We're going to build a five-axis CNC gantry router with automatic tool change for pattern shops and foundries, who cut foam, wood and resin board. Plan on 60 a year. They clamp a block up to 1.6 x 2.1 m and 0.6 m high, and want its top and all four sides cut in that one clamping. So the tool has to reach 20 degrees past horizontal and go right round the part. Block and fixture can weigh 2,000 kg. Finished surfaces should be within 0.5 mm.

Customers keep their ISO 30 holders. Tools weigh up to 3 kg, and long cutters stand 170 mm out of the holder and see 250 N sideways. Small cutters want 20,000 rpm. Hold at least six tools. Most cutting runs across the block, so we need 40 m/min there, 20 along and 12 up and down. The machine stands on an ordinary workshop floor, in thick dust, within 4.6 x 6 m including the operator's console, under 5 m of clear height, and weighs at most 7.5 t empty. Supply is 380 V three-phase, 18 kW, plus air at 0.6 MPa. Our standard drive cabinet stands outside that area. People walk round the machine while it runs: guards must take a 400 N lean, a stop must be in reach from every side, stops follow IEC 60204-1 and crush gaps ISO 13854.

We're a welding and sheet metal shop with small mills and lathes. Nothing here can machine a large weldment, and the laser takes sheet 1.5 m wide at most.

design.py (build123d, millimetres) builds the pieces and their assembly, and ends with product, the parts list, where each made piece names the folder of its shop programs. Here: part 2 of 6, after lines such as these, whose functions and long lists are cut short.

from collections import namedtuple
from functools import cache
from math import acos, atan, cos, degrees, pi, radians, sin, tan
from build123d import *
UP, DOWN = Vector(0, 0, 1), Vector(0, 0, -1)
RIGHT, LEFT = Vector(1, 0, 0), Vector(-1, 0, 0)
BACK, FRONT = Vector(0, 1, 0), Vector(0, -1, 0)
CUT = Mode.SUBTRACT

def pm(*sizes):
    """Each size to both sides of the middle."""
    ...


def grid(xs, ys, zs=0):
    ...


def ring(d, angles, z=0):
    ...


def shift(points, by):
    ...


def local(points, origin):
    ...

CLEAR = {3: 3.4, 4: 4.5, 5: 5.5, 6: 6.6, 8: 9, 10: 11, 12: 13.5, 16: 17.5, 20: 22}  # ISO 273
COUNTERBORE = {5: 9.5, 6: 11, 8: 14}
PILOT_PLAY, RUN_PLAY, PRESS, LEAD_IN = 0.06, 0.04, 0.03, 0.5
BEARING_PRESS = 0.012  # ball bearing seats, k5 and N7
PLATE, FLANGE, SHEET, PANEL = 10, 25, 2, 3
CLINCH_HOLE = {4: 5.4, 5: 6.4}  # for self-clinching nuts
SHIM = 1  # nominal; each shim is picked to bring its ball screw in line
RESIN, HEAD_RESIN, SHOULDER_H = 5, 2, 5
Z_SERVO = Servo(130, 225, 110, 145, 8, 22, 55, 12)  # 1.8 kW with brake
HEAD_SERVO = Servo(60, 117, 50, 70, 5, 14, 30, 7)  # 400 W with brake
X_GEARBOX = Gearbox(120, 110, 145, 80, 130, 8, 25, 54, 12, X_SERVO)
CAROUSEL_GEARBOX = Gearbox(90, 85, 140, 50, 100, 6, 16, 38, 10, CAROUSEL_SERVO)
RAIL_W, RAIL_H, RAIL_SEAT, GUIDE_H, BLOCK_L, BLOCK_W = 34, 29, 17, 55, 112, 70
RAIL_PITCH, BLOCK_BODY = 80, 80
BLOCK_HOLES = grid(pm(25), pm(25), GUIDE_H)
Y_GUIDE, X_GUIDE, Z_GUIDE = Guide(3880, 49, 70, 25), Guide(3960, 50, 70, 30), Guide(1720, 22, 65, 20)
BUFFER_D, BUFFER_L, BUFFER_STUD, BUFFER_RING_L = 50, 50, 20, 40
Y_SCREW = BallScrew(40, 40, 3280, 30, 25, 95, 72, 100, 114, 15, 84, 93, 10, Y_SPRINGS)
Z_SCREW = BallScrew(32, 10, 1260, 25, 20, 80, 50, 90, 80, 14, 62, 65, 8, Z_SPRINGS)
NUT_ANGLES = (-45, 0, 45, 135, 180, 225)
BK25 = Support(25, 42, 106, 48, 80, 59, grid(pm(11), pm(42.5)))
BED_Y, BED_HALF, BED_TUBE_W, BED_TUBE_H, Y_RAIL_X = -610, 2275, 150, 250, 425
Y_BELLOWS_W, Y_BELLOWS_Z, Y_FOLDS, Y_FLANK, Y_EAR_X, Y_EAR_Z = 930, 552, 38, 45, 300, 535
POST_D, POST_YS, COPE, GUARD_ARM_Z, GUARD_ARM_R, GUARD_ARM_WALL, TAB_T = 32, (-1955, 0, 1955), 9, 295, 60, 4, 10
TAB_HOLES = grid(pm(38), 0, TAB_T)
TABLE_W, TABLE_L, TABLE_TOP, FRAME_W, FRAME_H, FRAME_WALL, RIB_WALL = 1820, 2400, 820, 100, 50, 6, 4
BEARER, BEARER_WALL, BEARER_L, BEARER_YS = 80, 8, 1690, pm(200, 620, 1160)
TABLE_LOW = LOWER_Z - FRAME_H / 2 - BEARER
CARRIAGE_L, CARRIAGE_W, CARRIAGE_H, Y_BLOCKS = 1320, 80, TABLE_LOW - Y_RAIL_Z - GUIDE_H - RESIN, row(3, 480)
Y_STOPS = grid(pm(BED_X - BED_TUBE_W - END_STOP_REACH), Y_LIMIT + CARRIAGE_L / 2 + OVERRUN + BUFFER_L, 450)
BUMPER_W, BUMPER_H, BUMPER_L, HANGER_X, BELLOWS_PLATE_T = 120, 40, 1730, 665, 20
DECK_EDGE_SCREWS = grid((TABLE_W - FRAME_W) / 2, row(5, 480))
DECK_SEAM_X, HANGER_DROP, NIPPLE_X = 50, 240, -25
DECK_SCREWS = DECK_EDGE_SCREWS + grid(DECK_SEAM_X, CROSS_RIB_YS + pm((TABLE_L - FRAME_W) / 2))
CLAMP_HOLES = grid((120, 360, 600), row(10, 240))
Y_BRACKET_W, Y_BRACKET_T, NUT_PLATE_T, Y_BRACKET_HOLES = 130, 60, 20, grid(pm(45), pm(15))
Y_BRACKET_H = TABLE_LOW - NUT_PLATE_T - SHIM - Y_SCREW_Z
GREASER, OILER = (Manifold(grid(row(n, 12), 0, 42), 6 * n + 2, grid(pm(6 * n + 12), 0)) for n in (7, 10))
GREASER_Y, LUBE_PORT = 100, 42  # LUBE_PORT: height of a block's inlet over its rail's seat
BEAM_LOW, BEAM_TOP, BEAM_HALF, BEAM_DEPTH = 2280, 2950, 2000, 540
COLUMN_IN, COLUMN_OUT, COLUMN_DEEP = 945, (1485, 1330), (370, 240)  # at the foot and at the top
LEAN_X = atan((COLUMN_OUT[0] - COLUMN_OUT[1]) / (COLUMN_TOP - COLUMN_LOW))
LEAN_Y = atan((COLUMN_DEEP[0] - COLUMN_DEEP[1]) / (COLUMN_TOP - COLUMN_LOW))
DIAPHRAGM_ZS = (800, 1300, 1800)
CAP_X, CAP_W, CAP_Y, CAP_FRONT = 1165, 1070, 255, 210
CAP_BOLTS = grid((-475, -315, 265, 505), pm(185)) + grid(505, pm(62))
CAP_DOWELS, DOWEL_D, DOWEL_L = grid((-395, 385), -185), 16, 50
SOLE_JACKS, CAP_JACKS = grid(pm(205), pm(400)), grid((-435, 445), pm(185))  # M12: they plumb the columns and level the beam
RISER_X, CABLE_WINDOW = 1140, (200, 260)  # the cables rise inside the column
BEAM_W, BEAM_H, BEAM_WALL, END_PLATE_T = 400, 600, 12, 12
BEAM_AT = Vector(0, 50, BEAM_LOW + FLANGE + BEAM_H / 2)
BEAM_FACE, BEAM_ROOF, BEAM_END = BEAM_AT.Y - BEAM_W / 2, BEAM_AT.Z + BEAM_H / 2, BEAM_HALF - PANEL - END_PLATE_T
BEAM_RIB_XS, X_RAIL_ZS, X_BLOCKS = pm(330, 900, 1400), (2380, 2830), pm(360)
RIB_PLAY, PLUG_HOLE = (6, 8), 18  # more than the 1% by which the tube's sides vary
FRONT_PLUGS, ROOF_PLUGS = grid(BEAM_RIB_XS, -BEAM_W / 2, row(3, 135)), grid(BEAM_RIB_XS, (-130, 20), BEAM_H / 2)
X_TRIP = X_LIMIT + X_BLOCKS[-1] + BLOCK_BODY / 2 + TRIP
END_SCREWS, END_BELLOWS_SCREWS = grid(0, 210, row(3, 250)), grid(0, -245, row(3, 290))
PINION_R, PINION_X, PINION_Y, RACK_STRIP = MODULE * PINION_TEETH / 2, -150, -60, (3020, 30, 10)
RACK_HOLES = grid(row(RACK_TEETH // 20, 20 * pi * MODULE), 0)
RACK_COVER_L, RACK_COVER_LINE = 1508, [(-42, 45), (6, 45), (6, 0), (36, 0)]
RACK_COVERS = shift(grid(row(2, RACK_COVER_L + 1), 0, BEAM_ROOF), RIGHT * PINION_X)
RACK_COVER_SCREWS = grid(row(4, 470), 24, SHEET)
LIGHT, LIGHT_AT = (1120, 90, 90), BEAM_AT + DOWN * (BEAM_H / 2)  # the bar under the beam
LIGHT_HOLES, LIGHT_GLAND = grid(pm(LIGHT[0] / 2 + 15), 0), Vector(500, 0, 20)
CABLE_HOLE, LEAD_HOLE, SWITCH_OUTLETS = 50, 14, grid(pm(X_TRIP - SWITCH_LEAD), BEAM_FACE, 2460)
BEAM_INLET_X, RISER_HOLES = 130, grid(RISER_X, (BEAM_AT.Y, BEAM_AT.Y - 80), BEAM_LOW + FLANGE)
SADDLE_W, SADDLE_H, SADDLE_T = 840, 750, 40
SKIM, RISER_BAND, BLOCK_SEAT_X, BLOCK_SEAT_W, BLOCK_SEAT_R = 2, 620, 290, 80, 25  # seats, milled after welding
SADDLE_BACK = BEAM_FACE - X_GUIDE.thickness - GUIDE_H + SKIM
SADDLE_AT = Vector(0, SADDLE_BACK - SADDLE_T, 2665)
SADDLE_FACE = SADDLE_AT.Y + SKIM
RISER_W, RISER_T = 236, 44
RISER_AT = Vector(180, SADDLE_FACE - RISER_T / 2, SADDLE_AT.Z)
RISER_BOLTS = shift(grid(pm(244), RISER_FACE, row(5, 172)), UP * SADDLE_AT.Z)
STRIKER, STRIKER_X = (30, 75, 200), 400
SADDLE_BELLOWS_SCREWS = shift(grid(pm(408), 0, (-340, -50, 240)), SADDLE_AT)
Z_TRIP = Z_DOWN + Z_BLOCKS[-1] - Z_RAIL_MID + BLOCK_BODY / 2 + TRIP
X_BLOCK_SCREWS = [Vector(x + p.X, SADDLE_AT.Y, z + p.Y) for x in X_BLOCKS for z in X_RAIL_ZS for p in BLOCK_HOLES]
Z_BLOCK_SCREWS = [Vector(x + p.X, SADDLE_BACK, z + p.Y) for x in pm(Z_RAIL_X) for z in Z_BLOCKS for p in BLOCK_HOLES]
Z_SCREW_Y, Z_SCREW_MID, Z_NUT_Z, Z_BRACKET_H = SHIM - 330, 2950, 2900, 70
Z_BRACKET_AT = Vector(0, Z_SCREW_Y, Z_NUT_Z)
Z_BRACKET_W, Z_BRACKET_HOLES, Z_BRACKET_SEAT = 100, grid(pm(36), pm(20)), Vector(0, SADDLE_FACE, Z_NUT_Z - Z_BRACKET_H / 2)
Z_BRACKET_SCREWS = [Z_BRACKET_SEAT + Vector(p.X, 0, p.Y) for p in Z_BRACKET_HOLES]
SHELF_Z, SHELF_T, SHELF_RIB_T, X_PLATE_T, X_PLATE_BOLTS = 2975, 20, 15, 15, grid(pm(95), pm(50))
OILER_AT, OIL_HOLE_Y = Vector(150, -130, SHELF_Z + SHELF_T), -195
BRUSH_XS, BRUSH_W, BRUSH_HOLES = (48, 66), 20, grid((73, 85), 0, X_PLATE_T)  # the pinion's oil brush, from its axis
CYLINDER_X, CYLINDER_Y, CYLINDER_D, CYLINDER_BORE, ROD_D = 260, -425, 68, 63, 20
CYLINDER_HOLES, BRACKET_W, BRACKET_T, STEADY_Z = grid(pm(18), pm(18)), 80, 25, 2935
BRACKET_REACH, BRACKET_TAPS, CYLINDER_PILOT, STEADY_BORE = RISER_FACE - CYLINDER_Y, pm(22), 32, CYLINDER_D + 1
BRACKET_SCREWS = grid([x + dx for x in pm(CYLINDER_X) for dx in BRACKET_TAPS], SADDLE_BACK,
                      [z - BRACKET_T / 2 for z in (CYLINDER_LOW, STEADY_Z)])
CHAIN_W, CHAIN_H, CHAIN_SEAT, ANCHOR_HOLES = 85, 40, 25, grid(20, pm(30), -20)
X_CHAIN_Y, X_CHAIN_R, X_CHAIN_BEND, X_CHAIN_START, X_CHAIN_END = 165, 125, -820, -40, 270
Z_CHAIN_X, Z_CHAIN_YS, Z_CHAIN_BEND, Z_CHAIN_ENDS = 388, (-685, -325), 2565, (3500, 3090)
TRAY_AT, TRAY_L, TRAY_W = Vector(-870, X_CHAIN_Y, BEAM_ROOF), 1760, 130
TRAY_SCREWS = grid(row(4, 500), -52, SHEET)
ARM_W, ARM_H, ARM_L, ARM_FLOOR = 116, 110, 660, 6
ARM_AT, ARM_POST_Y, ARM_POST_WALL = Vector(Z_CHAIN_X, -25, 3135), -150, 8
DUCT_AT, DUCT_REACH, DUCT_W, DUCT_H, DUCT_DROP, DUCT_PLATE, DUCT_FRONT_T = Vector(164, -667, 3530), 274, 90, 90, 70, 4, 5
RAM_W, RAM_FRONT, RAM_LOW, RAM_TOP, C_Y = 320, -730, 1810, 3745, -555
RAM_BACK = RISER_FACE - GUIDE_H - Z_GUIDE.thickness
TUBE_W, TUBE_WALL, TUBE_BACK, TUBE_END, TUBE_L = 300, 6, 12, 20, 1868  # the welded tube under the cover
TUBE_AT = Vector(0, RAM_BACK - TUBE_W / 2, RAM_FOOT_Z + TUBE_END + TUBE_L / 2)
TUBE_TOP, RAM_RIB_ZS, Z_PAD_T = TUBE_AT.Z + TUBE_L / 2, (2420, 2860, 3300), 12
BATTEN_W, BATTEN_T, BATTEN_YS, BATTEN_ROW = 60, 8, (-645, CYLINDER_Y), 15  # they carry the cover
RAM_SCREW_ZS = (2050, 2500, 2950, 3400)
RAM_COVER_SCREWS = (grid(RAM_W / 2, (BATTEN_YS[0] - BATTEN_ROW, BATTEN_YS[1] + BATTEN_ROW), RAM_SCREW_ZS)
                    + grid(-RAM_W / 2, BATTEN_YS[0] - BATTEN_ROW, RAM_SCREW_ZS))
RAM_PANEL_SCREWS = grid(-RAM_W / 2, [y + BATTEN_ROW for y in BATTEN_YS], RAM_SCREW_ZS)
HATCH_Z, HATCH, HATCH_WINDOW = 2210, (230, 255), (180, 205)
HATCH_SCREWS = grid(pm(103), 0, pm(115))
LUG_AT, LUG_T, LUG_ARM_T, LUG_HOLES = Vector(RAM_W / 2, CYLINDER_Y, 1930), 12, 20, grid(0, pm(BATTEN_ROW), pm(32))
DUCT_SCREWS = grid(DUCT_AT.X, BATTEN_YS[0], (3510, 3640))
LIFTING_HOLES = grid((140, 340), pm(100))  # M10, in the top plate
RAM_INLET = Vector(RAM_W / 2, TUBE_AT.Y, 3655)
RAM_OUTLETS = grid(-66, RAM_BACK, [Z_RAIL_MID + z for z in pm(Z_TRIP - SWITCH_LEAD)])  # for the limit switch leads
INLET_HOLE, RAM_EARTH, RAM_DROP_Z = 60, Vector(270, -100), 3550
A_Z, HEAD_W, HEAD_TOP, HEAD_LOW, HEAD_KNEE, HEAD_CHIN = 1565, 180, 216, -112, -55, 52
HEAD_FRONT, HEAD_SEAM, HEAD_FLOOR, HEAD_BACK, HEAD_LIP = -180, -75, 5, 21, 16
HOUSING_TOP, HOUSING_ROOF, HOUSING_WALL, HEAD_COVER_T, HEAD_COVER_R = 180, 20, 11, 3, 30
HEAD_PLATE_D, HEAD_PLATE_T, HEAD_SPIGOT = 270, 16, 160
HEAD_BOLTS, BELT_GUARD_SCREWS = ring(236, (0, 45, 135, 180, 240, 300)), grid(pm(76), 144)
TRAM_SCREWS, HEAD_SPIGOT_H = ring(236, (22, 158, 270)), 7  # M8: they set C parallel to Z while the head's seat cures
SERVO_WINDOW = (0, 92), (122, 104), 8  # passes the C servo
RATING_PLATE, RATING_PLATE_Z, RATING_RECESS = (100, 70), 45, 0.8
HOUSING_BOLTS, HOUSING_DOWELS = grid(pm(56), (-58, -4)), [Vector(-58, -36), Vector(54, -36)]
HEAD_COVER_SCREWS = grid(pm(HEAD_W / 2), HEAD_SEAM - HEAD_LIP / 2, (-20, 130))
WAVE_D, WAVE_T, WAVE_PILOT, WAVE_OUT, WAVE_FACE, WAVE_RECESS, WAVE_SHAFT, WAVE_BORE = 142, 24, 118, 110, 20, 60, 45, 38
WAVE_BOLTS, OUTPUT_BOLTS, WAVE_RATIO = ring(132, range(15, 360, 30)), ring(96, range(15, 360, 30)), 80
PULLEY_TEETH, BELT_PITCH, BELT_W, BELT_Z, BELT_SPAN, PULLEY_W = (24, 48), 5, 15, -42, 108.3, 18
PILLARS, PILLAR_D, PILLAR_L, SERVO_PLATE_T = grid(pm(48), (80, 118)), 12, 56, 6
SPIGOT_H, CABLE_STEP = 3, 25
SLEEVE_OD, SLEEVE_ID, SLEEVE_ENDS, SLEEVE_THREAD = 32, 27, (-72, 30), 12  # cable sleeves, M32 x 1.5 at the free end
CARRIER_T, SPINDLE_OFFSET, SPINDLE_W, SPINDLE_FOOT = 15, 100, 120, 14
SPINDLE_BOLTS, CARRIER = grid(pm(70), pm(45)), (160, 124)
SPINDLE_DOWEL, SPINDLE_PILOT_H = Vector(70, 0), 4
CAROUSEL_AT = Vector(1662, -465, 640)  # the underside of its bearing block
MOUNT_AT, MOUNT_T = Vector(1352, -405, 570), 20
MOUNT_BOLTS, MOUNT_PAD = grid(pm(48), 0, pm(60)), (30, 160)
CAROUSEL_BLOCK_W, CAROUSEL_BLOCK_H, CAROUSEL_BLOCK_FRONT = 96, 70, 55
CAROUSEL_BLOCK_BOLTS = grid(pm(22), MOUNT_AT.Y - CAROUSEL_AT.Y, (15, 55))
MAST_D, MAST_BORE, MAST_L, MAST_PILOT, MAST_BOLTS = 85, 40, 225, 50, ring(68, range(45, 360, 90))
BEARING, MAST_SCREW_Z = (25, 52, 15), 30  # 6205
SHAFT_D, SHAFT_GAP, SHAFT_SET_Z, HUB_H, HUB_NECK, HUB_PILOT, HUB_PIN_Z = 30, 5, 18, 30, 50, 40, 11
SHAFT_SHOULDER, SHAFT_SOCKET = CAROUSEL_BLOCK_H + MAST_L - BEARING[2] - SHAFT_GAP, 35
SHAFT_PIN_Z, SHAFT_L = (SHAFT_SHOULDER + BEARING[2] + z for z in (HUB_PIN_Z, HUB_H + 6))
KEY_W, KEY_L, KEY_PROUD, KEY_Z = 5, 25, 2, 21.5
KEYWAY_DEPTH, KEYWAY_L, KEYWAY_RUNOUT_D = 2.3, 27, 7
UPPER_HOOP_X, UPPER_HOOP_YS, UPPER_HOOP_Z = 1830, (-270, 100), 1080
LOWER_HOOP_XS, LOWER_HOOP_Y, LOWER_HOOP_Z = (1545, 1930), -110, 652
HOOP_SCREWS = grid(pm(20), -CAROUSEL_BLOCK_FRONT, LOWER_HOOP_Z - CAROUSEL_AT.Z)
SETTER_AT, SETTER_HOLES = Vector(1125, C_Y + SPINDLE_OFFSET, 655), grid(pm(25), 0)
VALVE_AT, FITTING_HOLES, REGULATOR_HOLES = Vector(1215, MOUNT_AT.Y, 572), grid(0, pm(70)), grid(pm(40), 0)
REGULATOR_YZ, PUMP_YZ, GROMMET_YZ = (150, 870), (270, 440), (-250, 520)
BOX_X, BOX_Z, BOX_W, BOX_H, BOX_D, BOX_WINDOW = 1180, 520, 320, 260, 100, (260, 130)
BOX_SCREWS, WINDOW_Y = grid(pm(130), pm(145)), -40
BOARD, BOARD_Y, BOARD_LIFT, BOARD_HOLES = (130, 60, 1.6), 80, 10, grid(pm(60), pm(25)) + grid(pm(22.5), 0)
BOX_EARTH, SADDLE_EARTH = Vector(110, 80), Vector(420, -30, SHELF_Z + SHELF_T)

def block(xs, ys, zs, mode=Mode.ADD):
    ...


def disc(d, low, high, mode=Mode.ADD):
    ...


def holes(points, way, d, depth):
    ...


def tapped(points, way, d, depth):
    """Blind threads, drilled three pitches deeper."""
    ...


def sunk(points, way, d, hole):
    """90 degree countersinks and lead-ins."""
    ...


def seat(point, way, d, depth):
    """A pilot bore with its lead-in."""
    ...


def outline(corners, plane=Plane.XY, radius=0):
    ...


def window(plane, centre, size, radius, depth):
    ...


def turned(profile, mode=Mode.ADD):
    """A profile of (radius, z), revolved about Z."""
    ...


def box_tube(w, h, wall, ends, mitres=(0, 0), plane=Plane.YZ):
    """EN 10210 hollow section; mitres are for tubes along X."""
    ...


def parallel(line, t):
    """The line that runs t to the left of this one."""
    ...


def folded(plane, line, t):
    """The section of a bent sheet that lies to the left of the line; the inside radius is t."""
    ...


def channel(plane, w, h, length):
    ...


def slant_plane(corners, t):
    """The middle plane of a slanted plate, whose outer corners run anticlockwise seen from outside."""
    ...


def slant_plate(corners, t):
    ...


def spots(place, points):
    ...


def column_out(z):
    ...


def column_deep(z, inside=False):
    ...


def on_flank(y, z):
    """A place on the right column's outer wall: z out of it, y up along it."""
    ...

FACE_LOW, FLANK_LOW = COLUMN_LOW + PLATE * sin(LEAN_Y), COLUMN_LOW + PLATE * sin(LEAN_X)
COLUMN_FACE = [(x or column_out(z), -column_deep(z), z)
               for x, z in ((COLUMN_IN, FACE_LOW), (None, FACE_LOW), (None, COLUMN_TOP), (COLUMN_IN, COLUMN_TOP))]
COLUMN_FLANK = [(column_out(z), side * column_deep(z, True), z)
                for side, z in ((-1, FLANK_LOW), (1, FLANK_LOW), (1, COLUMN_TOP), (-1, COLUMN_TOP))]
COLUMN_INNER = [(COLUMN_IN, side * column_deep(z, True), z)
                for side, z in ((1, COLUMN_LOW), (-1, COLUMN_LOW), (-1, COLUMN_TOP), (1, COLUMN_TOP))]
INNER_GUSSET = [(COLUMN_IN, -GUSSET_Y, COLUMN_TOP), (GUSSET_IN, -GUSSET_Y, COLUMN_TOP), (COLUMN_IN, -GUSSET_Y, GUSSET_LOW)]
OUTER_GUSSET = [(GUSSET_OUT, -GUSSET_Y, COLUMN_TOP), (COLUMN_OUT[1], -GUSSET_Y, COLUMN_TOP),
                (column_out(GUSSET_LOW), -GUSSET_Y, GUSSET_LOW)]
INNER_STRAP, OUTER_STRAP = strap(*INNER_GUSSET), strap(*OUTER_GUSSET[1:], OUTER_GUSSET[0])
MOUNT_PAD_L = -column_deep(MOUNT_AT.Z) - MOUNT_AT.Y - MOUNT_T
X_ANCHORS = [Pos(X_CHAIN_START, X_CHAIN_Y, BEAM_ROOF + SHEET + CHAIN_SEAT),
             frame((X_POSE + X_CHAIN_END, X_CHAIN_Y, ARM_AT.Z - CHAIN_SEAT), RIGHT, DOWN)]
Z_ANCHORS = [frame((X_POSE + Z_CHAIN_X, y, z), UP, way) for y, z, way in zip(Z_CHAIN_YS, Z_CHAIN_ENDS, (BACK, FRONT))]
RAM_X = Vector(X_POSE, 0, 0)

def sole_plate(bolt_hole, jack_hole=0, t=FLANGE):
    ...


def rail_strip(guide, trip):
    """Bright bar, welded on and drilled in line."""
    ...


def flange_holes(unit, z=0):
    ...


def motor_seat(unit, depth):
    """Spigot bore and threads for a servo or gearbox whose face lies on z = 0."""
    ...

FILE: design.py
def make_runner_seat():
    """Cast between a block and the levelled table, so that all six blocks carry unstrained"""
    with BuildPart() as resin:
        block(pm(BLOCK_BODY / 2), pm(BLOCK_W / 2), (GUIDE_H, GUIDE_H + RESIN))
        holes(BLOCK_HOLES, UP, CLEAR[8], RESIN)
    return resin.part


def make_table_bearer():
    with BuildPart() as bearer:
        box_tube(BEARER, BEARER, BEARER_WALL, pm(BEARER_L / 2))
        holes([(200, 0, -BEARER / 2)], UP, 9, BEARER_WALL)  # vent
    return bearer.part


def tube_cap(w, h, wall):
    with BuildPart() as cap:
        with BuildSketch(Plane.YZ):
            RectangleRounded(w - 2, h - 2, 1.5 * wall - 1)
        extrude(amount=PANEL)
    return cap.part


def make_bearer_cap():
    return tube_cap(BEARER, BEARER, BEARER_WALL)


def frame_tube(length, mitre, threads, wall=FRAME_WALL):
    with BuildPart() as tube:
        box_tube(FRAME_W, FRAME_H, wall, pm(length / 2), (mitre, -mitre))
        if threads:
            holes(grid(threads, 0, FRAME_H / 2), DOWN, 6, wall)
        holes([(100, 0, -FRAME_H / 2)], UP, 6.8, wall)  # vent
    return tube.part


def make_table_side():
    return frame_tube(TABLE_L - FRAME_W, 45, [p.Y for p in DECK_EDGE_SCREWS])


def make_table_end():
    return frame_tube(TABLE_W - FRAME_W, 45, pm(DECK_SEAM_X))


def make_table_long_rib():
    return frame_tube(TABLE_L - 2 * FRAME_W, 0, [], RIB_WALL)


def make_table_cross_rib():
    return frame_tube(TABLE_W - 2 * FRAME_W, 0, pm(DECK_SEAM_X))


def make_table_ledge():
    with BuildPart() as ledge:
        box_tube(BUMPER_W, BUMPER_H, RIB_WALL, pm(BUMPER_L / 2))
        holes([(0, 0, -BUMPER_H / 2)], UP, 6.8, RIB_WALL)  # vent
    return ledge.part


def make_ledge_cap():
    return tube_cap(BUMPER_W, BUMPER_H, RIB_WALL)


def make_table_deck():
    """Half of the top: the whole is wider than the laser's table"""
    with BuildPart() as deck:
        block((0.25, TABLE_W / 2), pm(TABLE_L / 2), (-PLATE, 0))
        holes(CLAMP_HOLES, DOWN, 10, PLATE)
        holes(DECK_SCREWS, DOWN, CLEAR[6], PLATE)
        sunk(DECK_SCREWS, DOWN, 13.5, CLEAR[6])
    return deck.part


def make_table_drive_plate():
    with BuildPart() as plate:
        block(pm(100), pm(220), (-NUT_PLATE_T, 0))
        holes(Y_BRACKET_HOLES, DOWN, CLEAR[12], NUT_PLATE_T)
        holes(shift(GREASER.holes, BACK * GREASER_Y), DOWN, 6, NUT_PLATE_T)
    return plate.part


def make_bellows_plate():
    """Its ears carry the bellows, and strike the buffers."""
    width, ear, toe = Y_RAIL_X - CARRIAGE_W / 2, Y_EAR_Z - TABLE_LOW, Y_STOPS[0].Z - BUFFER_D / 2 - TABLE_LOW
    half = [(Y_EAR_X - 110, -65), (Y_EAR_X - 20, toe), (Y_EAR_X + 40, toe), (Y_EAR_X + 40, ear), (width, -CARRIAGE_H), (width, 0)]
    with BuildPart() as plate:
        extrude(outline(half + [(-x, z) for x, z in half[::-1]], Plane.XZ), BELLOWS_PLATE_T)
        holes(grid(pm(Y_EAR_X), 0, ear), FRONT, 6, BELLOWS_PLATE_T)
    return plate.part


def make_hose_hanger():
    """Brings the table's grease hose down to a nipple that is reached from outside the guard rail."""
    with BuildPart() as hanger:
        extrude(folded(Plane.XZ, [(-75, -HANGER_DROP), (0, -HANGER_DROP), (0, 0)], PANEL), 28, both=True)
        holes([(NIPPLE_X, 0, -HANGER_DROP)], UP, CLEAR[8], PANEL)
    return hanger.part


def make_y_nut_bracket():
    with BuildPart() as bracket:
        block(pm(Y_BRACKET_W / 2), (-50, Y_BRACKET_H), (-Y_BRACKET_T, 0))
        seat((0, 0, 0), DOWN, Y_SCREW.nut, Y_BRACKET_T)
        tapped(ring(Y_SCREW.circle, NUT_ANGLES), DOWN, Y_SCREW.screw, 18)
        tapped([(p.X, Y_BRACKET_H, p.Y - Y_BRACKET_T / 2) for p in Y_BRACKET_HOLES], FRONT, 12, 24)
    return bracket.part


# ================================================================ columns
def make_column_sole():
    return sole_plate(CLEAR[20], 12)


def column_plate(corners):
    with BuildPart() as plate:
        slant_plate(corners, PLATE)
    return plate.part


def make_column_face():
    return column_plate(COLUMN_FACE)


def make_column_back():
    """The right column's rear face, with the window behind the connector box"""
    middle = Vector(BOX_X - COLUMN_IN, (BOX_Z - FACE_LOW) / cos(LEAN_Y), -PLATE / 2)
    with BuildPart() as plate:
        slant_plate(COLUMN_FACE, PLATE)
        window(Plane.XY, (middle.X, middle.Y + WINDOW_Y), BOX_WINDOW, 20, PLATE)
        holes(shift(BOX_SCREWS + [(-BOX_EARTH.X, BOX_EARTH.Y)], middle), UP, 6, PLATE)
        holes(shift(BOARD_HOLES, middle + BACK * BOARD_Y), UP, 3, PLATE)
    return plate.part


def make_column_inner_wall():
    return column_plate(COLUMN_INNER)


def make_left_flank():
    return column_plate(COLUMN_FLANK)


HOOP_TABS = [on_flank(y, z) * Rot(0, 0, 90)
             for y, z in ((UPPER_HOOP_YS[0], UPPER_HOOP_Z - 0.5), (UPPER_HOOP_YS[1], UPPER_HOOP_Z - 0.5), (LOWER_HOOP_Y, LOWER_HOOP_Z - 0.5))]


def make_right_flank():
    flat = slant_plane(COLUMN_FLANK, PLATE).location.inverse()
    with BuildPart() as plate:
        slant_plate(COLUMN_FLANK, PLATE)
        for tab in HOOP_TABS:
            holes(spots(flat * tab, TAB_HOLES), DOWN, 8, TAB_T + PLATE)
        for fitting, screws in ((REGULATOR_YZ, REGULATOR_HOLES), (PUMP_YZ, FITTING_HOLES)):
            holes(spots(flat * on_flank(*fitting), screws), DOWN, 6, PLATE)
        holes(spots(flat * on_flank(*GROMMET_YZ), [(0, 0, 0)]), DOWN, CABLE_HOLE, PLATE)
    return plate.part


def diaphragm(z):
    top = z + PLATE
    with BuildPart() as plate:
        block((COLUMN_IN + PLATE - RISER_X, column_out(top) - PLATE / cos(LEAN_X) - RISER_X), pm(column_deep(top, True)), (0, PLATE))
        chamfer(plate.edges().filter_by(Axis.Z), 20)
        window(Plane.XY, (0, 0), CABLE_WINDOW, 40, PLATE)
    return plate.part


def make_lower_diaphragm():
    return diaphragm(DIAPHRAGM_ZS[0])


def make_middle_diaphragm():
    return diaphragm(DIAPHRAGM_ZS[1])


def make_upper_diaphragm():
    return diaphragm(DIAPHRAGM_ZS[2])


def make_inner_gusset():
    return column_plate(INNER_GUSSET)


def make_outer_gusset():
    return column_plate(OUTER_GUSSET)


def make_inner_gusset_face():
    return column_plate(INNER_STRAP)


def make_outer_gusset_face():
    return column_plate(OUTER_STRAP)


def cap_plate(front, bolt_hole, jack_hole=0, t=FLANGE):
    with BuildPart() as plate:
        block(pm(CAP_W / 2), (-front, CAP_Y), pm(t / 2))
        fillet(plate.edges().filter_by(Axis.Z), 10)
        window(Plane.XY, (RISER_X - CAP_X, 0), CABLE_WINDOW, 40, t)
        holes(shift(CAP_BOLTS, UP * (t / 2)), DOWN, bolt_hole, t)
        holes(shift(CAP_DOWELS, UP * (t / 2)), DOWN, DOWEL_D, t)
        if jack_hole:
            holes(shift(CAP_JACKS, UP * (t / 2)), DOWN, jack_hole, t)
    return plate.part


def make_column_flange():
    return cap_plate(CAP_Y, CLEAR[16], 12)


def make_beam_grout():
    return cap_plate(CAP_FRONT, CLEAR[16], CLEAR[12], RESIN)


# ================================================================ beam
def make_beam_tube():
    with BuildPart() as tube:
        box_tube(BEAM_W, BEAM_H, BEAM_WALL, pm(BEAM_END))
        holes(local([(BEAM_INLET_X, X_CHAIN_Y, BEAM_ROOF)], BEAM_AT), DOWN, CABLE_HOLE, BEAM_WALL)
        holes(local(RISER_HOLES, BEAM_AT), UP, CABLE_HOLE, BEAM_WALL)
        holes(local(SWITCH_OUTLETS, BEAM_AT), BACK, LEAD_HOLE, BEAM_WALL)
        holes(FRONT_PLUGS, BACK, PLUG_HOLE, BEAM_WALL)
        holes(ROOF_PLUGS, DOWN, PLUG_HOLE, BEAM_WALL)
        holes(shift(LIGHT_HOLES, LIGHT_AT - BEAM_AT), UP, 6, BEAM_WALL)
        holes([(LIGHT_GLAND.X, 0, -BEAM_H / 2)], UP, LEAD_HOLE, BEAM_WALL)
        for p in shift(TRAY_SCREWS, TRAY_AT) + spots(X_ANCHORS[0], ANCHOR_HOLES) + [at + p for at in RACK_COVERS for p in RACK_COVER_SCREWS]:
            holes(local([(p.X, p.Y, BEAM_ROOF)], BEAM_AT), DOWN, 5, BEAM_WALL)
    return tube.part


def make_beam_rib():
    """Slid in loose on a setting bar, wedged against the front wall and the roof, and plug-welded from outside"""
    with BuildPart() as rib:
        Box(PLATE, BEAM_W - 2 * BEAM_WALL - RIB_PLAY[0], BEAM_H - 2 * BEAM_WALL - RIB_PLAY[1])
        chamfer(rib.edges().filter_by(Axis.X), 20)
        window(Plane.YZ, (0, 0), (290, 400), 80, PLATE)
    return rib.part


def make_beam_pad():
    return cap_plate(CAP_FRONT, 16)


def make_x_rail_strip():
    return rail_strip(X_GUIDE, X_TRIP)


def rack_bed(t, hole):
    with BuildPart() as strip:
        Box(*RACK_STRIP[:2], t, align=(Align.CENTER, Align.CENTER, Align.MAX))
        holes(RACK_HOLES, DOWN, hole, t)
    return strip.part


def make_rack_strip():
    return rack_bed(RACK_STRIP[2], 6)


def make_rack_seat():
    """Cast against a master that is set off the X rails"""
    return rack_bed(RESIN, CLEAR[6])


def make_rack_cover():
    """A roof over the teeth, which keeps the dust off; the pinion runs under its edge"""
    with BuildPart() as cover:
        extrude(folded(Plane.YZ, RACK_COVER_LINE, SHEET), RACK_COVER_L / 2, both=True)
        holes(RACK_COVER_SCREWS, DOWN, 6.5, SHEET)
    return cover.part


def make_beam_end_plate():
    with BuildPart() as plate:
        block((0, END_PLATE_T), pm(BEAM_DEPTH / 2), pm((BEAM_TOP - BEAM_LOW) / 2))
        window(Plane.YZ, (30, 0), (280, 460), 60, END_PLATE_T)  # hand hole
        holes(END_SCREWS, RIGHT, 6, END_PLATE_T)
        holes(END_BELLOWS_SCREWS, RIGHT, 7, END_PLATE_T)
    return plate.part


def make_beam_end_cover():
    with BuildPart() as cover:
        with BuildSketch(Plane.YZ):
            RectangleRounded(BEAM_DEPTH, BEAM_TOP - BEAM_LOW, 3)
        extrude(amount=PANEL)
        holes(END_SCREWS + END_BELLOWS_SCREWS, RIGHT, 7, PANEL)
    return cover.part


def make_chain_tray():
    with BuildPart() as tray:
        channel(Plane.YZ, TRAY_W, 35, TRAY_L)
        holes(TRAY_SCREWS + local(spots(X_ANCHORS[0], ANCHOR_HOLES), TRAY_AT), DOWN, 6.5, 10)
    return tray.part


# ================================================================ saddle
def through_saddle(points, d, origin):
    holes([(p.X - origin.X, -SADDLE_T, p.Z - origin.Z) for p in points], BACK, d, 2 * SADDLE_T)


def saddle_blank():
    """The saddle plate before its seats are milled."""
    with BuildPart() as plate:
        block(pm(SADDLE_W / 2), (0, SADDLE_T), pm(SADDLE_H / 2))
        through_saddle(X_BLOCK_SCREWS + Z_BLOCK_SCREWS, CLEAR[8], SADDLE_AT)
        through_saddle(Z_BRACKET_SCREWS + BRACKET_SCREWS, CLEAR[10], SADDLE_AT)
        through_saddle(RISER_BOLTS, 12, SADDLE_AT)
        tapped(local(SADDLE_BELLOWS_SCREWS, SADDLE_AT), BACK, 6, 12)
    return plate.part


def make_saddle_plate():
    blank = saddle_blank()
    with BuildPart() as plate:
        add(blank)
        block(pm(RISER_BAND / 2), (0, SKIM), pm(SADDLE_H / 2), CUT)
        for centre in grid(pm(SADDLE_W / 2), [z - SADDLE_AT.Z for z in X_RAIL_ZS]):
            window(Plane.XZ.offset(-SADDLE_T), centre, (SADDLE_W - 2 * BLOCK_SEAT_X, BLOCK_SEAT_W), BLOCK_SEAT_R, SKIM)
    return plate.part


def make_saddle_riser():
    with BuildPart() as riser:
        Box(RISER_W, RISER_T, SADDLE_H)
        for points, screw in ((Z_BLOCK_SCREWS, 8), (BRACKET_SCREWS, 10), (RISER_BOLTS, 12)):
            through_saddle([p for p in points if p.X > 0], CLEAR[screw], RISER_AT)
    return riser.part


def make_saddle_striker():
    """Meets the X buffers, between the rails"""
    with BuildPart() as striker:
        Box(*STRIKER, align=(Align.CENTER, Align.MIN, Align.CENTER))
    return striker.part


def make_saddle_shelf():
    """Carries the X drive; its slots set the pinion's mesh"""
    with BuildPart() as shelf:
        block((-130, 445 - PINION_X), (SADDLE_BACK - PINION_Y, 105), (0, SHELF_T))
        window(Plane.XY, (0, 0), (134, 140), 10, SHELF_T)
        with BuildSketch():
            with Locations(*X_PLATE_BOLTS):
                SlotOverall(22, 14.5, rotation=90)
        extrude(amount=SHELF_T, mode=CUT)
        holes(local(shift(OILER.holes, OILER_AT) + [SADDLE_EARTH], (PINION_X, PINION_Y, SHELF_Z)), DOWN, 6, SHELF_T)
        holes([(OILER_AT.X - PINION_X, OIL_HOLE_Y - PINION_Y, 0)], UP, 25, SHELF_T)  # oil lines to the X blocks and the pinion
    return shelf.part


def make_shelf_rib():
    with BuildPart() as rib:
        extrude(outline([(0, 0), (240, 0), (240, 12), (30, 44), (0, 44)], Plane.YZ), SHELF_RIB_T / 2, both=True)
    return rib.part


def make_x_motor_plate():
    with BuildPart() as plate:
        with BuildSketch():
            RectangleRounded(230, 140, 10)
        extrude(amount=X_PLATE_T)
        motor_seat(X_GEARBOX, X_PLATE_T)
        holes(X_PLATE_BOLTS, UP, 12, X_PLATE_T)
        holes(BRUSH_HOLES, DOWN, 4, X_PLATE_T)
    return plate.part


def make_z_nut_bracket():
    with BuildPart() as bracket:
        block(pm(Z_BRACKET_W / 2), (-40, SADDLE_FACE - SHIM - Z_SCREW_Y), (-Z_BRACKET_H, 0))
        seat((0, 0, 0), DOWN, Z_SCREW.nut, Z_BRACKET_H)
        tapped(ring(Z_SCREW.circle, NUT_ANGLES), DOWN, Z_SCREW.screw, 14)
        tapped(local(Z_BRACKET_SCREWS, Z_BRACKET_AT), FRONT, 10, SHIM + 20)
    return bracket.part


def cylinder_bar():
    block(pm(BRACKET_W / 2), (-45, BRACKET_REACH), (-BRACKET_T, 0))
    tapped(grid(BRACKET_TAPS, BRACKET_REACH, -BRACKET_T / 2), FRONT, 10, 23)


def make_cylinder_bracket():
    with BuildPart() as bracket:
        cylinder_bar()
        seat((0, 0, 0), DOWN, CYLINDER_PILOT, BRACKET_T)
        holes(CYLINDER_HOLES, DOWN, CLEAR[8], BRACKET_T)
    return bracket.part


def make_cylinder_steady():
    with BuildPart() as steady:
        cylinder_bar()
        seat((0, 0, 0), DOWN, STEADY_BORE, BRACKET_T)
    return steady.part


def make_arm_post():
    with BuildPart() as post:
        box_tube(100, 150, ARM_POST_WALL, (0, ARM_AT.Z - SHELF_Z - SHELF_T), plane=Plane.XY)
    return post.part


def make_arm_floor():
    chain = X_CHAIN_Y - ARM_AT.Y
    with BuildPart() as floor:
        block(pm(ARM_W / 2), pm(ARM_L / 2), (0, ARM_FLOOR))
        block((X_CHAIN_END - ARM_AT.X - CHAIN_H / 2, 0), (chain - 50, chain + 50), (0, ARM_FLOOR))  # tongue, as far as the X chain's end pin
        window(Plane.XY, (-5, chain), (85, 70), 10, ARM_FLOOR)
        window(Plane.XY, (0, Z_CHAIN_YS[1] - ARM_AT.Y), (70, 40), 10, ARM_FLOOR)
        holes([(0, ARM_POST_Y - ARM_AT.Y, 0)], UP, 14, ARM_FLOOR)  # vents the post
        holes(local(spots(X_ANCHORS[1], ANCHOR_HOLES), ARM_AT + RAM_X), UP, 5, 20)
    return floor.part


def make_arm_wall():
    with BuildPart() as wall:
        block(pm(PANEL / 2), pm(ARM_L / 2 - PANEL), (ARM_FLOOR, ARM_H))
    return wall.part


def make_arm_end():
    with BuildPart() as end:
        block(pm(ARM_W / 2), pm(PANEL / 2), (ARM_FLOOR, ARM_H))
    return end.part


CHAIN_LUG_AT = Vector(Z_CHAIN_X, Z_CHAIN_YS[1] + CHAIN_SEAT, ARM_AT.Z)


def make_arm_lug():
    with BuildPart() as lug:
        block(pm(46), (0, ARM_FLOOR), (-85, 0))
        holes(local(spots(Z_ANCHORS[1], ANCHOR_HOLES), CHAIN_LUG_AT + RAM_X), BACK, 5, 20)
    return lug.part


# ================================================================ ram
def make_ram_back():
    with BuildPart() as plate:
        block(pm(TUBE_W / 2), (-TUBE_BACK, 0), pm(TUBE_L / 2))
        holes(local(RAM_OUTLETS, (0, RAM_BACK, TUBE_AT.Z)), FRONT, LEAD_HOLE, TUBE_BACK)
    return plate.part


def make_ram_front():
    with BuildPart() as plate:
        block(pm(TUBE_W / 2), (0, TUBE_WALL), pm(TUBE_L / 2))
        window(Plane.XZ, (0, HATCH_Z - TUBE_AT.Z), HATCH_WINDOW, 20, TUBE_WALL)
    return plate.part


def make_ram_side():
    with BuildPart() as plate:
        block(pm(TUBE_WALL / 2), (TUBE_WALL - TUBE_W / 2, TUBE_W / 2 - TUBE_BACK), pm(TUBE_L / 2))
        holes([(-TUBE_WALL, 0, RAM_INLET.Z - TUBE_AT.Z)], RIGHT, INLET_HOLE + 10, 2 * TUBE_WALL)
    return plate.part


def make_ram_rib():
    with BuildPart() as rib:
        block(pm(TUBE_W / 2 - TUBE_WALL), (TUBE_WALL - TUBE_W / 2, TUBE_W / 2 - TUBE_BACK), (0, TUBE_WALL))
        chamfer(rib.edges().filter_by(Axis.Z), 15)
        disc(190, 0, TUBE_WALL, CUT)
    return rib.part


def make_ram_batten():
    with BuildPart() as batten:
        Box(BATTEN_T, BATTEN_W, TUBE_L - 40)
        holes(grid(-BATTEN_T, pm(BATTEN_ROW), [z - TUBE_AT.Z for z in RAM_SCREW_ZS]), RIGHT, 5, 2 * BATTEN_T)
        holes(grid(-BATTEN_T, 0, [p.Z - TUBE_AT.Z for p in DUCT_SCREWS]), RIGHT, 6, 2 * BATTEN_T)
        holes(shift(LUG_HOLES, (-BATTEN_T, 0, LUG_AT.Z - TUBE_AT.Z)), RIGHT, 6, 2 * BATTEN_T)
    return batten.part


def make_z_rail_strip():
    return rail_strip(Z_GUIDE, Z_TRIP)


def make_z_support_pad():
    with BuildPart() as pad:
        block(pm(30), pm(58), (-Z_PAD_T, 0))
        holes(BK25.holes, DOWN, 10, Z_PAD_T)
    return pad.part


def make_ram_foot():
    with BuildPart() as foot:
        block(pm(RAM_W / 2 - 3), (RAM_FRONT + 3 - C_Y, RAM_BACK - C_Y), (0, TUBE_END))
        fillet(foot.edges().filter_by(Axis.Z), 5)
        window(Plane.XY, *SERVO_WINDOW, TUBE_END)
        seat((0, 0, 0), UP, HEAD_SPIGOT, TUBE_END)
        holes(HEAD_BOLTS, UP, 10, TUBE_END)
        holes(BELT_GUARD_SCREWS, UP, 5, TUBE_END)
    return foot.part


def make_head_seat():
    """Cast between the ram's foot and the trammed head plate"""
    with BuildPart() as resin:
        disc(HEAD_PLATE_D, 0, HEAD_RESIN)
        disc(HEAD_SPIGOT + 2 * LEAD_IN, 0, HEAD_RESIN, CUT)
        window(Plane.XY, *SERVO_WINDOW, HEAD_RESIN)
        holes(HEAD_BOLTS, UP, CLEAR[10], HEAD_RESIN)
        holes(TRAM_SCREWS, UP, CLEAR[8], HEAD_RESIN)
    return resin.part


def make_belt_guard():
    """Shuts the servo's window behind the head plate"""
    with BuildPart() as guard:
        with BuildSketch():
            with Locations((0, 135)):
                RectangleRounded(180, 56, 4)
            Circle(HEAD_PLATE_D / 2 + 1, mode=CUT)
        extrude(amount=-SHEET)
        holes(BELT_GUARD_SCREWS, DOWN, 6.5, SHEET)
    return guard.part


def make_ram_top():
    front, back, half = Z_SCREW_Y - RAM_FRONT - 3, Z_SCREW_Y - RAM_BACK, RAM_W / 2 - 3
    side = [(front, half), (back, half), (back - 60, 75), (-72, 75)]
    with BuildPart() as top:
        extrude(outline(side + [(x, -y) for x, y in side[::-1]], radius=5), TUBE_END)
        motor_seat(Z_SERVO, TUBE_END)
        holes(LIFTING_HOLES, UP, 10, TUBE_END)
        holes([RAM_EARTH], UP, 6, TUBE_END)
    return top.part


RAM_COVER_AT = Vector(0, RAM_FRONT, RAM_LOW)

def make_ram_cover():
    """Front and right side; the left side is a panel of its own, as the brake can't close so deep a U"""
    half = RAM_W / 2
    line = [(-half, BATTEN_YS[0] - RAM_FRONT - 0.5), (-half, 0), (half, 0), (half, RAM_BACK - RAM_FRONT)]
    with BuildPart() as cover:
        extrude(folded(Plane.XY, line, SHEET), RAM_TOP - RAM_LOW)
        window(Plane.XZ, (0, HATCH_Z - RAM_LOW), HATCH_WINDOW, 20, SHEET)
        holes(shift(HATCH_SCREWS, (0, 0, HATCH_Z - RAM_LOW)), BACK, CLINCH_HOLE[4], SHEET)
        for p in local(RAM_COVER_SCREWS, RAM_COVER_AT):
            holes([p], LEFT * p.X, 6.5, SHEET)
        holes(local(DUCT_SCREWS, RAM_COVER_AT), LEFT, 7.5, DUCT_PLATE + SHEET)
        holes(shift(LUG_HOLES, LUG_AT - RAM_COVER_AT), LEFT, 9, SHEET)
        holes([RAM_INLET - RAM_COVER_AT], LEFT, INLET_HOLE, SHEET)
    return cover.part


def make_ram_side_cover():
    origin = Vector(-RAM_W / 2, RAM_BACK, RAM_LOW)
    with BuildPart() as panel:
        block((0, SHEET), (BATTEN_YS[0] + 0.5 - RAM_BACK, 0), (0, RAM_TOP - RAM_LOW))
        holes(local(RAM_PANEL_SCREWS, origin), RIGHT, 6.5, SHEET)
        holes(shift(LUG_HOLES, (0, LUG_AT.Y - RAM_BACK, LUG_AT.Z - RAM_LOW)), RIGHT, 9, SHEET)
    return panel.part


def make_ram_hatch():
    with BuildPart() as hatch:
        with BuildSketch(Plane.XZ):
            RectangleRounded(*HATCH, 6)
        extrude(amount=PANEL)
        holes(HATCH_SCREWS, FRONT, 4.8, PANEL)
    return hatch.part


def make_rod_lug_plate():
    with BuildPart() as plate:
        with BuildSketch(Plane.YZ):
            RectangleRounded(BATTEN_W, 90, 6)
        extrude(amount=LUG_T)
        holes(LUG_HOLES, RIGHT, CLEAR[6], LUG_T)
    return plate.part


def make_rod_lug():
    with BuildPart() as lug:
        block((LUG_AT.X + LUG_T - CYLINDER_X, 22), pm(20), pm(LUG_ARM_T / 2))
        disc(CLEAR[16], -LUG_ARM_T, LUG_ARM_T, CUT)
    return lug.part


def make_duct_plate():
    with BuildPart() as plate:
        block((-DUCT_PLATE, 0), pm(DUCT_W / 2 + 8), (-32, DUCT_H + 32))
        holes(local(DUCT_SCREWS, DUCT_AT), LEFT, 7, DUCT_PLATE)
    return plate.part


DUCT_SOFFIT = [(0, 0), (150, 0), (174, -45)]


def duct_cheek(t, chain_holes):
    with BuildPart() as cheek:
        corners = DUCT_SOFFIT + [(DUCT_SOFFIT[-1][0], -DUCT_DROP), (DUCT_REACH, -DUCT_DROP), (DUCT_REACH, DUCT_H), (0, DUCT_H)]
        extrude(outline(corners, Plane.XZ), t)
        if chain_holes:
            holes([(p.X, 0, p.Z) for p in local(chain_holes, DUCT_AT + RAM_X)], FRONT, 5, t)
    return cheek.part


def make_duct_front():
    return duct_cheek(DUCT_FRONT_T, spots(Z_ANCHORS[0], ANCHOR_HOLES))


def make_duct_back():
    return duct_cheek(PANEL, [])


def make_duct_floor():
    with BuildPart() as floor:
        extrude(folded(Plane.XZ, DUCT_SOFFIT, PANEL), DUCT_W / 2 - 2, both=True)
    return floor.part


def make_duct_end():
    with BuildPart() as end:
        block((-PANEL, 0), pm(DUCT_W / 2 - 2), (-DUCT_DROP, DUCT_H))
    return end.part


# ================================================================ head
def make_head_plate():
    spigot, pilot, rim = (HEAD_SPIGOT - PILOT_PLAY) / 2, WAVE_PILOT / 2, HEAD_PLATE_D / 2
    with BuildPart() as plate:
        turned([(pilot, -HEAD_PLATE_T / 2), (pilot + 1, -HEAD_PLATE_T / 2), (pilot + 1, -HEAD_PLATE_T), (rim - 1, -HEAD_PLATE_T),
                (rim, 1 - HEAD_PLATE_T), (rim, 0), (spigot, 0), (spigot, HEAD_SPIGOT_H - LEAD_IN),
                (spigot - LEAD_IN, HEAD_SPIGOT_H), (73, HEAD_SPIGOT_H), (73, 0), (pilot + LEAD_IN, 0), (pilot, -LEAD_IN)])
        holes(HEAD_BOLTS, DOWN, CLEAR[10], HEAD_PLATE_T)
        holes(TRAM_SCREWS, DOWN, 8, HEAD_PLATE_T)
        holes(WAVE_BOLTS + PILLARS, DOWN, 5, HEAD_PLATE_T)
    return plate.part


def output_pilot(thickness, grip):
    """The spigot and sunk screws of a piece that lies on a reducer's output, below z = 0."""
    r = (WAVE_RECESS - PILOT_PLAY) / 2
    turned([(0, 0), (r, 0), (r, SPIGOT_H - LEAD_IN), (r - LEAD_IN, SPIGOT_H), (0, SPIGOT_H)])
    holes(OUTPUT_BOLTS, DOWN, CLEAR[5], thickness)
    holes(shift(OUTPUT_BOLTS, DOWN * grip), DOWN, COUNTERBORE[5], thickness)


FLANGE_TOP = RAM_LOW - A_Z - WAVE_FACE
FLANGE_H, FLANGE_GRIP, CARRIER_GRIP = FLANGE_TOP - HOUSING_TOP, 22, 8


def make_swivel_flange():
    with BuildPart() as flange:
        with BuildSketch(Plane.XY.offset(-FLANGE_H)):
            with BuildLine():
                Polyline((-HEAD_W / 2, HEAD_BACK), (-HEAD_W / 2, HEAD_SEAM), (HEAD_W / 2, HEAD_SEAM), (HEAD_W / 2, HEAD_BACK))
                ThreePointArc((HEAD_W / 2, HEAD_BACK), (0, 75), (-HEAD_W / 2, HEAD_BACK))
            make_face()
        extrude(amount=HEAD_TOP - HOUSING_TOP)
        disc(WAVE_OUT, HEAD_TOP - FLANGE_TOP, 0)
        output_pilot(FLANGE_H, FLANGE_GRIP)
        seat((0, 0, SPIGOT_H), DOWN, WAVE_BORE, SPIGOT_H + CABLE_STEP)  # for the cable sleeve
        holes([(0, -12, -FLANGE_H)], UP, WAVE_BORE, FLANGE_H - CABLE_STEP)
        tapped(shift(HOUSING_BOLTS, DOWN * FLANGE_H), UP, 8, 18)
        holes(shift(HOUSING_DOWELS, DOWN * FLANGE_H), UP, 6, FLANGE_H)
    return flange.part


def make_cable_sleeve():
    """Turns with the reducer's output, and keeps the lines off its fast hollow shaft"""
    (tip, end), bore, tube, collar, rim = SLEEVE_ENDS, SLEEVE_ID / 2, SLEEVE_OD / 2, (WAVE_BORE + 2 * PRESS) / 2, WAVE_FACE - SPIGOT_H
    with BuildPart() as sleeve:
        turned([(bore, tip + 1), (bore + 1, tip), (tube - 1, tip), (tube, tip + 1), (tube, rim - 0.8), (21, rim - 0.8), (21, rim),
                (collar, rim), (collar, end - LEAD_IN), (collar - LEAD_IN, end), (bore + 3, end), (bore, end - 5)])
    return sleeve.part


def head_outline(inset, top):
    """The head seen along the A axis."""
    line = [(-HEAD_W / 2, top), (-HEAD_W / 2, HEAD_KNEE), (-HEAD_CHIN, HEAD_LOW),
            (HEAD_CHIN, HEAD_LOW), (HEAD_W / 2, HEAD_KNEE), (HEAD_W / 2, top)]
    return parallel(line, inset)


def head_section(y, inset, top, top_radius=0):
    with BuildSketch(Plane.XZ.offset(-y)) as section:
        Polygon(*head_outline(inset, top), align=None)
        fillet(section.vertices().sort_by(Axis.Y)[:4], HEAD_COVER_R + 15 - inset)
        if top_radius:
            fillet(section.vertices().sort_by(Axis.Y)[-2:], top_radius)
    return section.sketch


def make_head_housing():
    with BuildPart() as housing:
        extrude(head_section(HEAD_BACK, 0, HOUSING_TOP), HEAD_BACK - HEAD_SEAM)
        extrude(head_section(HEAD_SEAM, HEAD_COVER_T + 0.2, HOUSING_TOP), HEAD_LIP)
        extrude(head_section(HEAD_FLOOR, HOUSING_WALL, HOUSING_TOP - HOUSING_ROOF, 16), HEAD_W, mode=CUT)
        seat((0, HEAD_FLOOR, 0), BACK, WAVE_PILOT, HEAD_BACK)
        holes([(p.X, HEAD_FLOOR, p.Y) for p in WAVE_BOLTS + PILLARS], BACK, 5, HEAD_BACK)
        holes(shift(HOUSING_BOLTS, UP * HOUSING_TOP), DOWN, CLEAR[8], HOUSING_ROOF + 5)
        holes(shift(HOUSING_DOWELS, UP * HOUSING_TOP), DOWN, 6, HOUSING_ROOF + 5)
        holes([(0, -14, HOUSING_TOP)], DOWN, 36, HOUSING_ROOF)  # cable way
        for p in HEAD_COVER_SCREWS:
            holes([p], LEFT * p.X, 4, HOUSING_WALL + 1)
    return housing.part


def head_skin(inset):
    """The red cover's body: round knees, and a chin that slopes back."""
    with BuildPart() as skin:
        extrude(head_section(HEAD_SEAM, inset, HEAD_TOP - inset), HEAD_W)
        with BuildSketch(Plane.YZ) as profile:
            front = parallel([(HEAD_FRONT, HEAD_TOP + 9), (HEAD_FRONT, HEAD_KNEE + 15), (HEAD_FRONT + 30, HEAD_LOW - 20)], inset)
            Polygon(*front, (0, HEAD_LOW - 20), (0, HEAD_TOP + 9), align=None)
            fillet(profile.vertices().sort_by_distance(front[1])[0], 150 - inset)
        extrude(amount=HEAD_W, both=True, mode=Mode.INTERSECT)
        face = skin.faces().filter_by(lambda f: f.normal_at().Y < -0.5)
        rim = [e for e in face.edges() if e.center().Z < HEAD_TOP - inset - 1 and (abs(e.center().X) > 1 or e.center().Z < HEAD_LOW + 9)]
        fillet(rim, HEAD_COVER_R - inset)
    return skin.part


def make_head_cover():
    with BuildPart() as cover:
        add(head_skin(0))
        add(head_skin(HEAD_COVER_T), mode=CUT)
        window(Plane.XZ.offset(-HEAD_FRONT), (0, RATING_PLATE_Z), RATING_PLATE, 5, RATING_RECESS)
        for p in HEAD_COVER_SCREWS:
            holes([p], LEFT * p.X, 4.8, HEAD_COVER_T)
    return cover.part


def make_rating_plate():
    with BuildPart() as plate:
        with BuildSketch(Plane.XZ):
            RectangleRounded(*(size - 1 for size in RATING_PLATE), 5)
        extrude(amount=1)
    return plate.part


def make_servo_plate():
    """Its slots tension the belt"""
    with BuildPart() as plate:
        with BuildSketch():
            with Locations((0, -4)):
                RectangleRounded(116, 74, 6)
            with Locations(*shift(PILLARS, FRONT * BELT_SPAN)):
                SlotOverall(9, CLEAR[5], rotation=90, mode=CUT)
        extrude(amount=SERVO_PLATE_T)
        motor_seat(HEAD_SERVO, SERVO_PLATE_T)
    return plate.part


def make_servo_pillar():
    with BuildPart() as pillar:
        disc(PILLAR_D, 0, PILLAR_L)
        disc(CLEAR[5], 0, PILLAR_L, CUT)
    return pillar.part


def make_spindle_carrier():
    with BuildPart() as carrier:
        with BuildSketch():
            RectangleRounded(*CARRIER, 10)
        extrude(amount=-CARRIER_T)
        output_pilot(CARRIER_T, CARRIER_GRIP)
        seat((0, 0, SPIGOT_H), DOWN, WAVE_BORE, SPIGOT_H + CARRIER_T)  # takes the cable sleeve and the spindle's pilot
        sunk([(0, 0, -CARRIER_T)], UP, WAVE_BORE + 2 * LEAD_IN, WAVE_BORE)
        holes(SPINDLE_BOLTS, DOWN, 8, CARRIER_T)
        holes([SPINDLE_DOWEL], DOWN, 6, CARRIER_T)
    return carrier.part


# ================================================================ tool carousel
def make_mount_pad():
    with BuildPart() as pad:
        block(pm(MOUNT_PAD[0] / 2), (0, 2 * MOUNT_PAD_L), pm(MOUNT_PAD[1] / 2))
        split(bisect_by=Plane((0, MOUNT_PAD_L, 0), z_dir=(0, -cos(LEAN_Y), sin(LEAN_Y))))  # sawn to the column's lean
        tapped([(0, 0, p.Z) for p in MOUNT_BOLTS[:2]], BACK, 12, 18)
    return pad.part


def make_carousel_mount():
    corners = [(-215, -90), (358, -90), (358, 140), (262, 140), (262, 90), (-290, 90), (-290, 70), (-225, -15)]
    with BuildPart() as plate:
        extrude(outline(corners, Plane.XZ, 5), -MOUNT_T)
        holes(MOUNT_BOLTS, BACK, CLEAR[12], MOUNT_T)
        holes(shift(CAROUSEL_BLOCK_BOLTS, CAROUSEL_AT - MOUNT_AT), BACK, CLEAR[8], MOUNT_T)
        holes([VALVE_AT - MOUNT_AT + UP * p.Y for p in FITTING_HOLES], BACK, 6, MOUNT_T)
    return plate.part


def make_setter_shelf():
    with BuildPart() as shelf:
        block(pm(38), (-25, MOUNT_AT.Y - SETTER_AT.Y), (-PLATE, 0))
        holes(SETTER_HOLES, DOWN, 4, PLATE)
    return shelf.part


def make_carousel_block():
    with BuildPart() as body:
        block(pm(CAROUSEL_BLOCK_W / 2), (-CAROUSEL_BLOCK_FRONT, MOUNT_AT.Y - CAROUSEL_AT.Y), (0, CAROUSEL_BLOCK_H))
        seat((0, 0, 0), UP, MAST_PILOT, CAROUSEL_BLOCK_H)  # one bore centres both gearbox and mast
        sunk([(0, 0, CAROUSEL_BLOCK_H)], DOWN, MAST_PILOT + 2 * LEAD_IN, MAST_PILOT)
        tapped(flange_holes(CAROUSEL_GEARBOX), UP, 6, 12)
        holes(MAST_BOLTS, UP, CLEAR[6], CAROUSEL_BLOCK_H)
        holes(MAST_BOLTS, UP, COUNTERBORE[6], MAST_SCREW_Z)
        tapped(CAROUSEL_BLOCK_BOLTS, FRONT, 8, 14)
        tapped(HOOP_SCREWS, BACK, 6, 14)
        holes([(0, 0, SHAFT_GAP + SHAFT_SET_Z)], RIGHT, 9, CAROUSEL_BLOCK_W)  # a key reaches the shaft's set screw
    return body.part


def make_carousel_mast():
    bore, pilot, rim, race, shoulder = MAST_BORE / 2, (MAST_PILOT - PILOT_PLAY) / 2, MAST_D / 2, (BEARING[1] - BEARING_PRESS) / 2, MAST_L - BEARING[2]
    with BuildPart() as mast:
        turned([(bore, -5), (pilot - LEAD_IN, -5), (pilot, -4.5), (pilot, 0), (rim, 0), (rim, MAST_L - 1), (rim - 1, MAST_L),
                (race + LEAD_IN, MAST_L), (race, MAST_L - LEAD_IN), (race, shoulder), (22, shoulder), (22, shoulder - 2),
                (bore, shoulder - 4)])
        tapped(MAST_BOLTS, UP, 6, 12)
    return mast.part


def make_carousel_shaft():
    r, journal, top = SHAFT_D / 2, BEARING[0] / 2, SHAFT_SHOULDER + BEARING[2]
    race = journal + BEARING_PRESS / 2
    with BuildPart() as shaft:
        turned([(0, 0), (r - 1, 0), (r, 1), (r, SHAFT_SHOULDER), (race, SHAFT_SHOULDER), (race, top - 1),
                (journal - RUN_PLAY / 2, top), (journal - RUN_PLAY / 2, SHAFT_L - 1), (journal - 1, SHAFT_L), (0, SHAFT_L)])
        seat((0, 0, 0), UP, CAROUSEL_GEARBOX.shaft, SHAFT_SOCKET)
        disc(14, 0, SHAFT_SOCKET + 3, CUT)
        block((0, CAROUSEL_GEARBOX.shaft / 2 + KEYWAY_DEPTH), pm(KEY_W / 2), (0, KEYWAY_L), CUT)
        holes([(0, 0, KEYWAY_L)], RIGHT, KEYWAY_RUNOUT_D, r)
        holes([(0, 0, SHAFT_SET_Z)], RIGHT, 6, r)  # its set screw bears on the key
        holes([(-r, 0, SHAFT_PIN_Z)], RIGHT, 6, SHAFT_D)
    return shaft.part
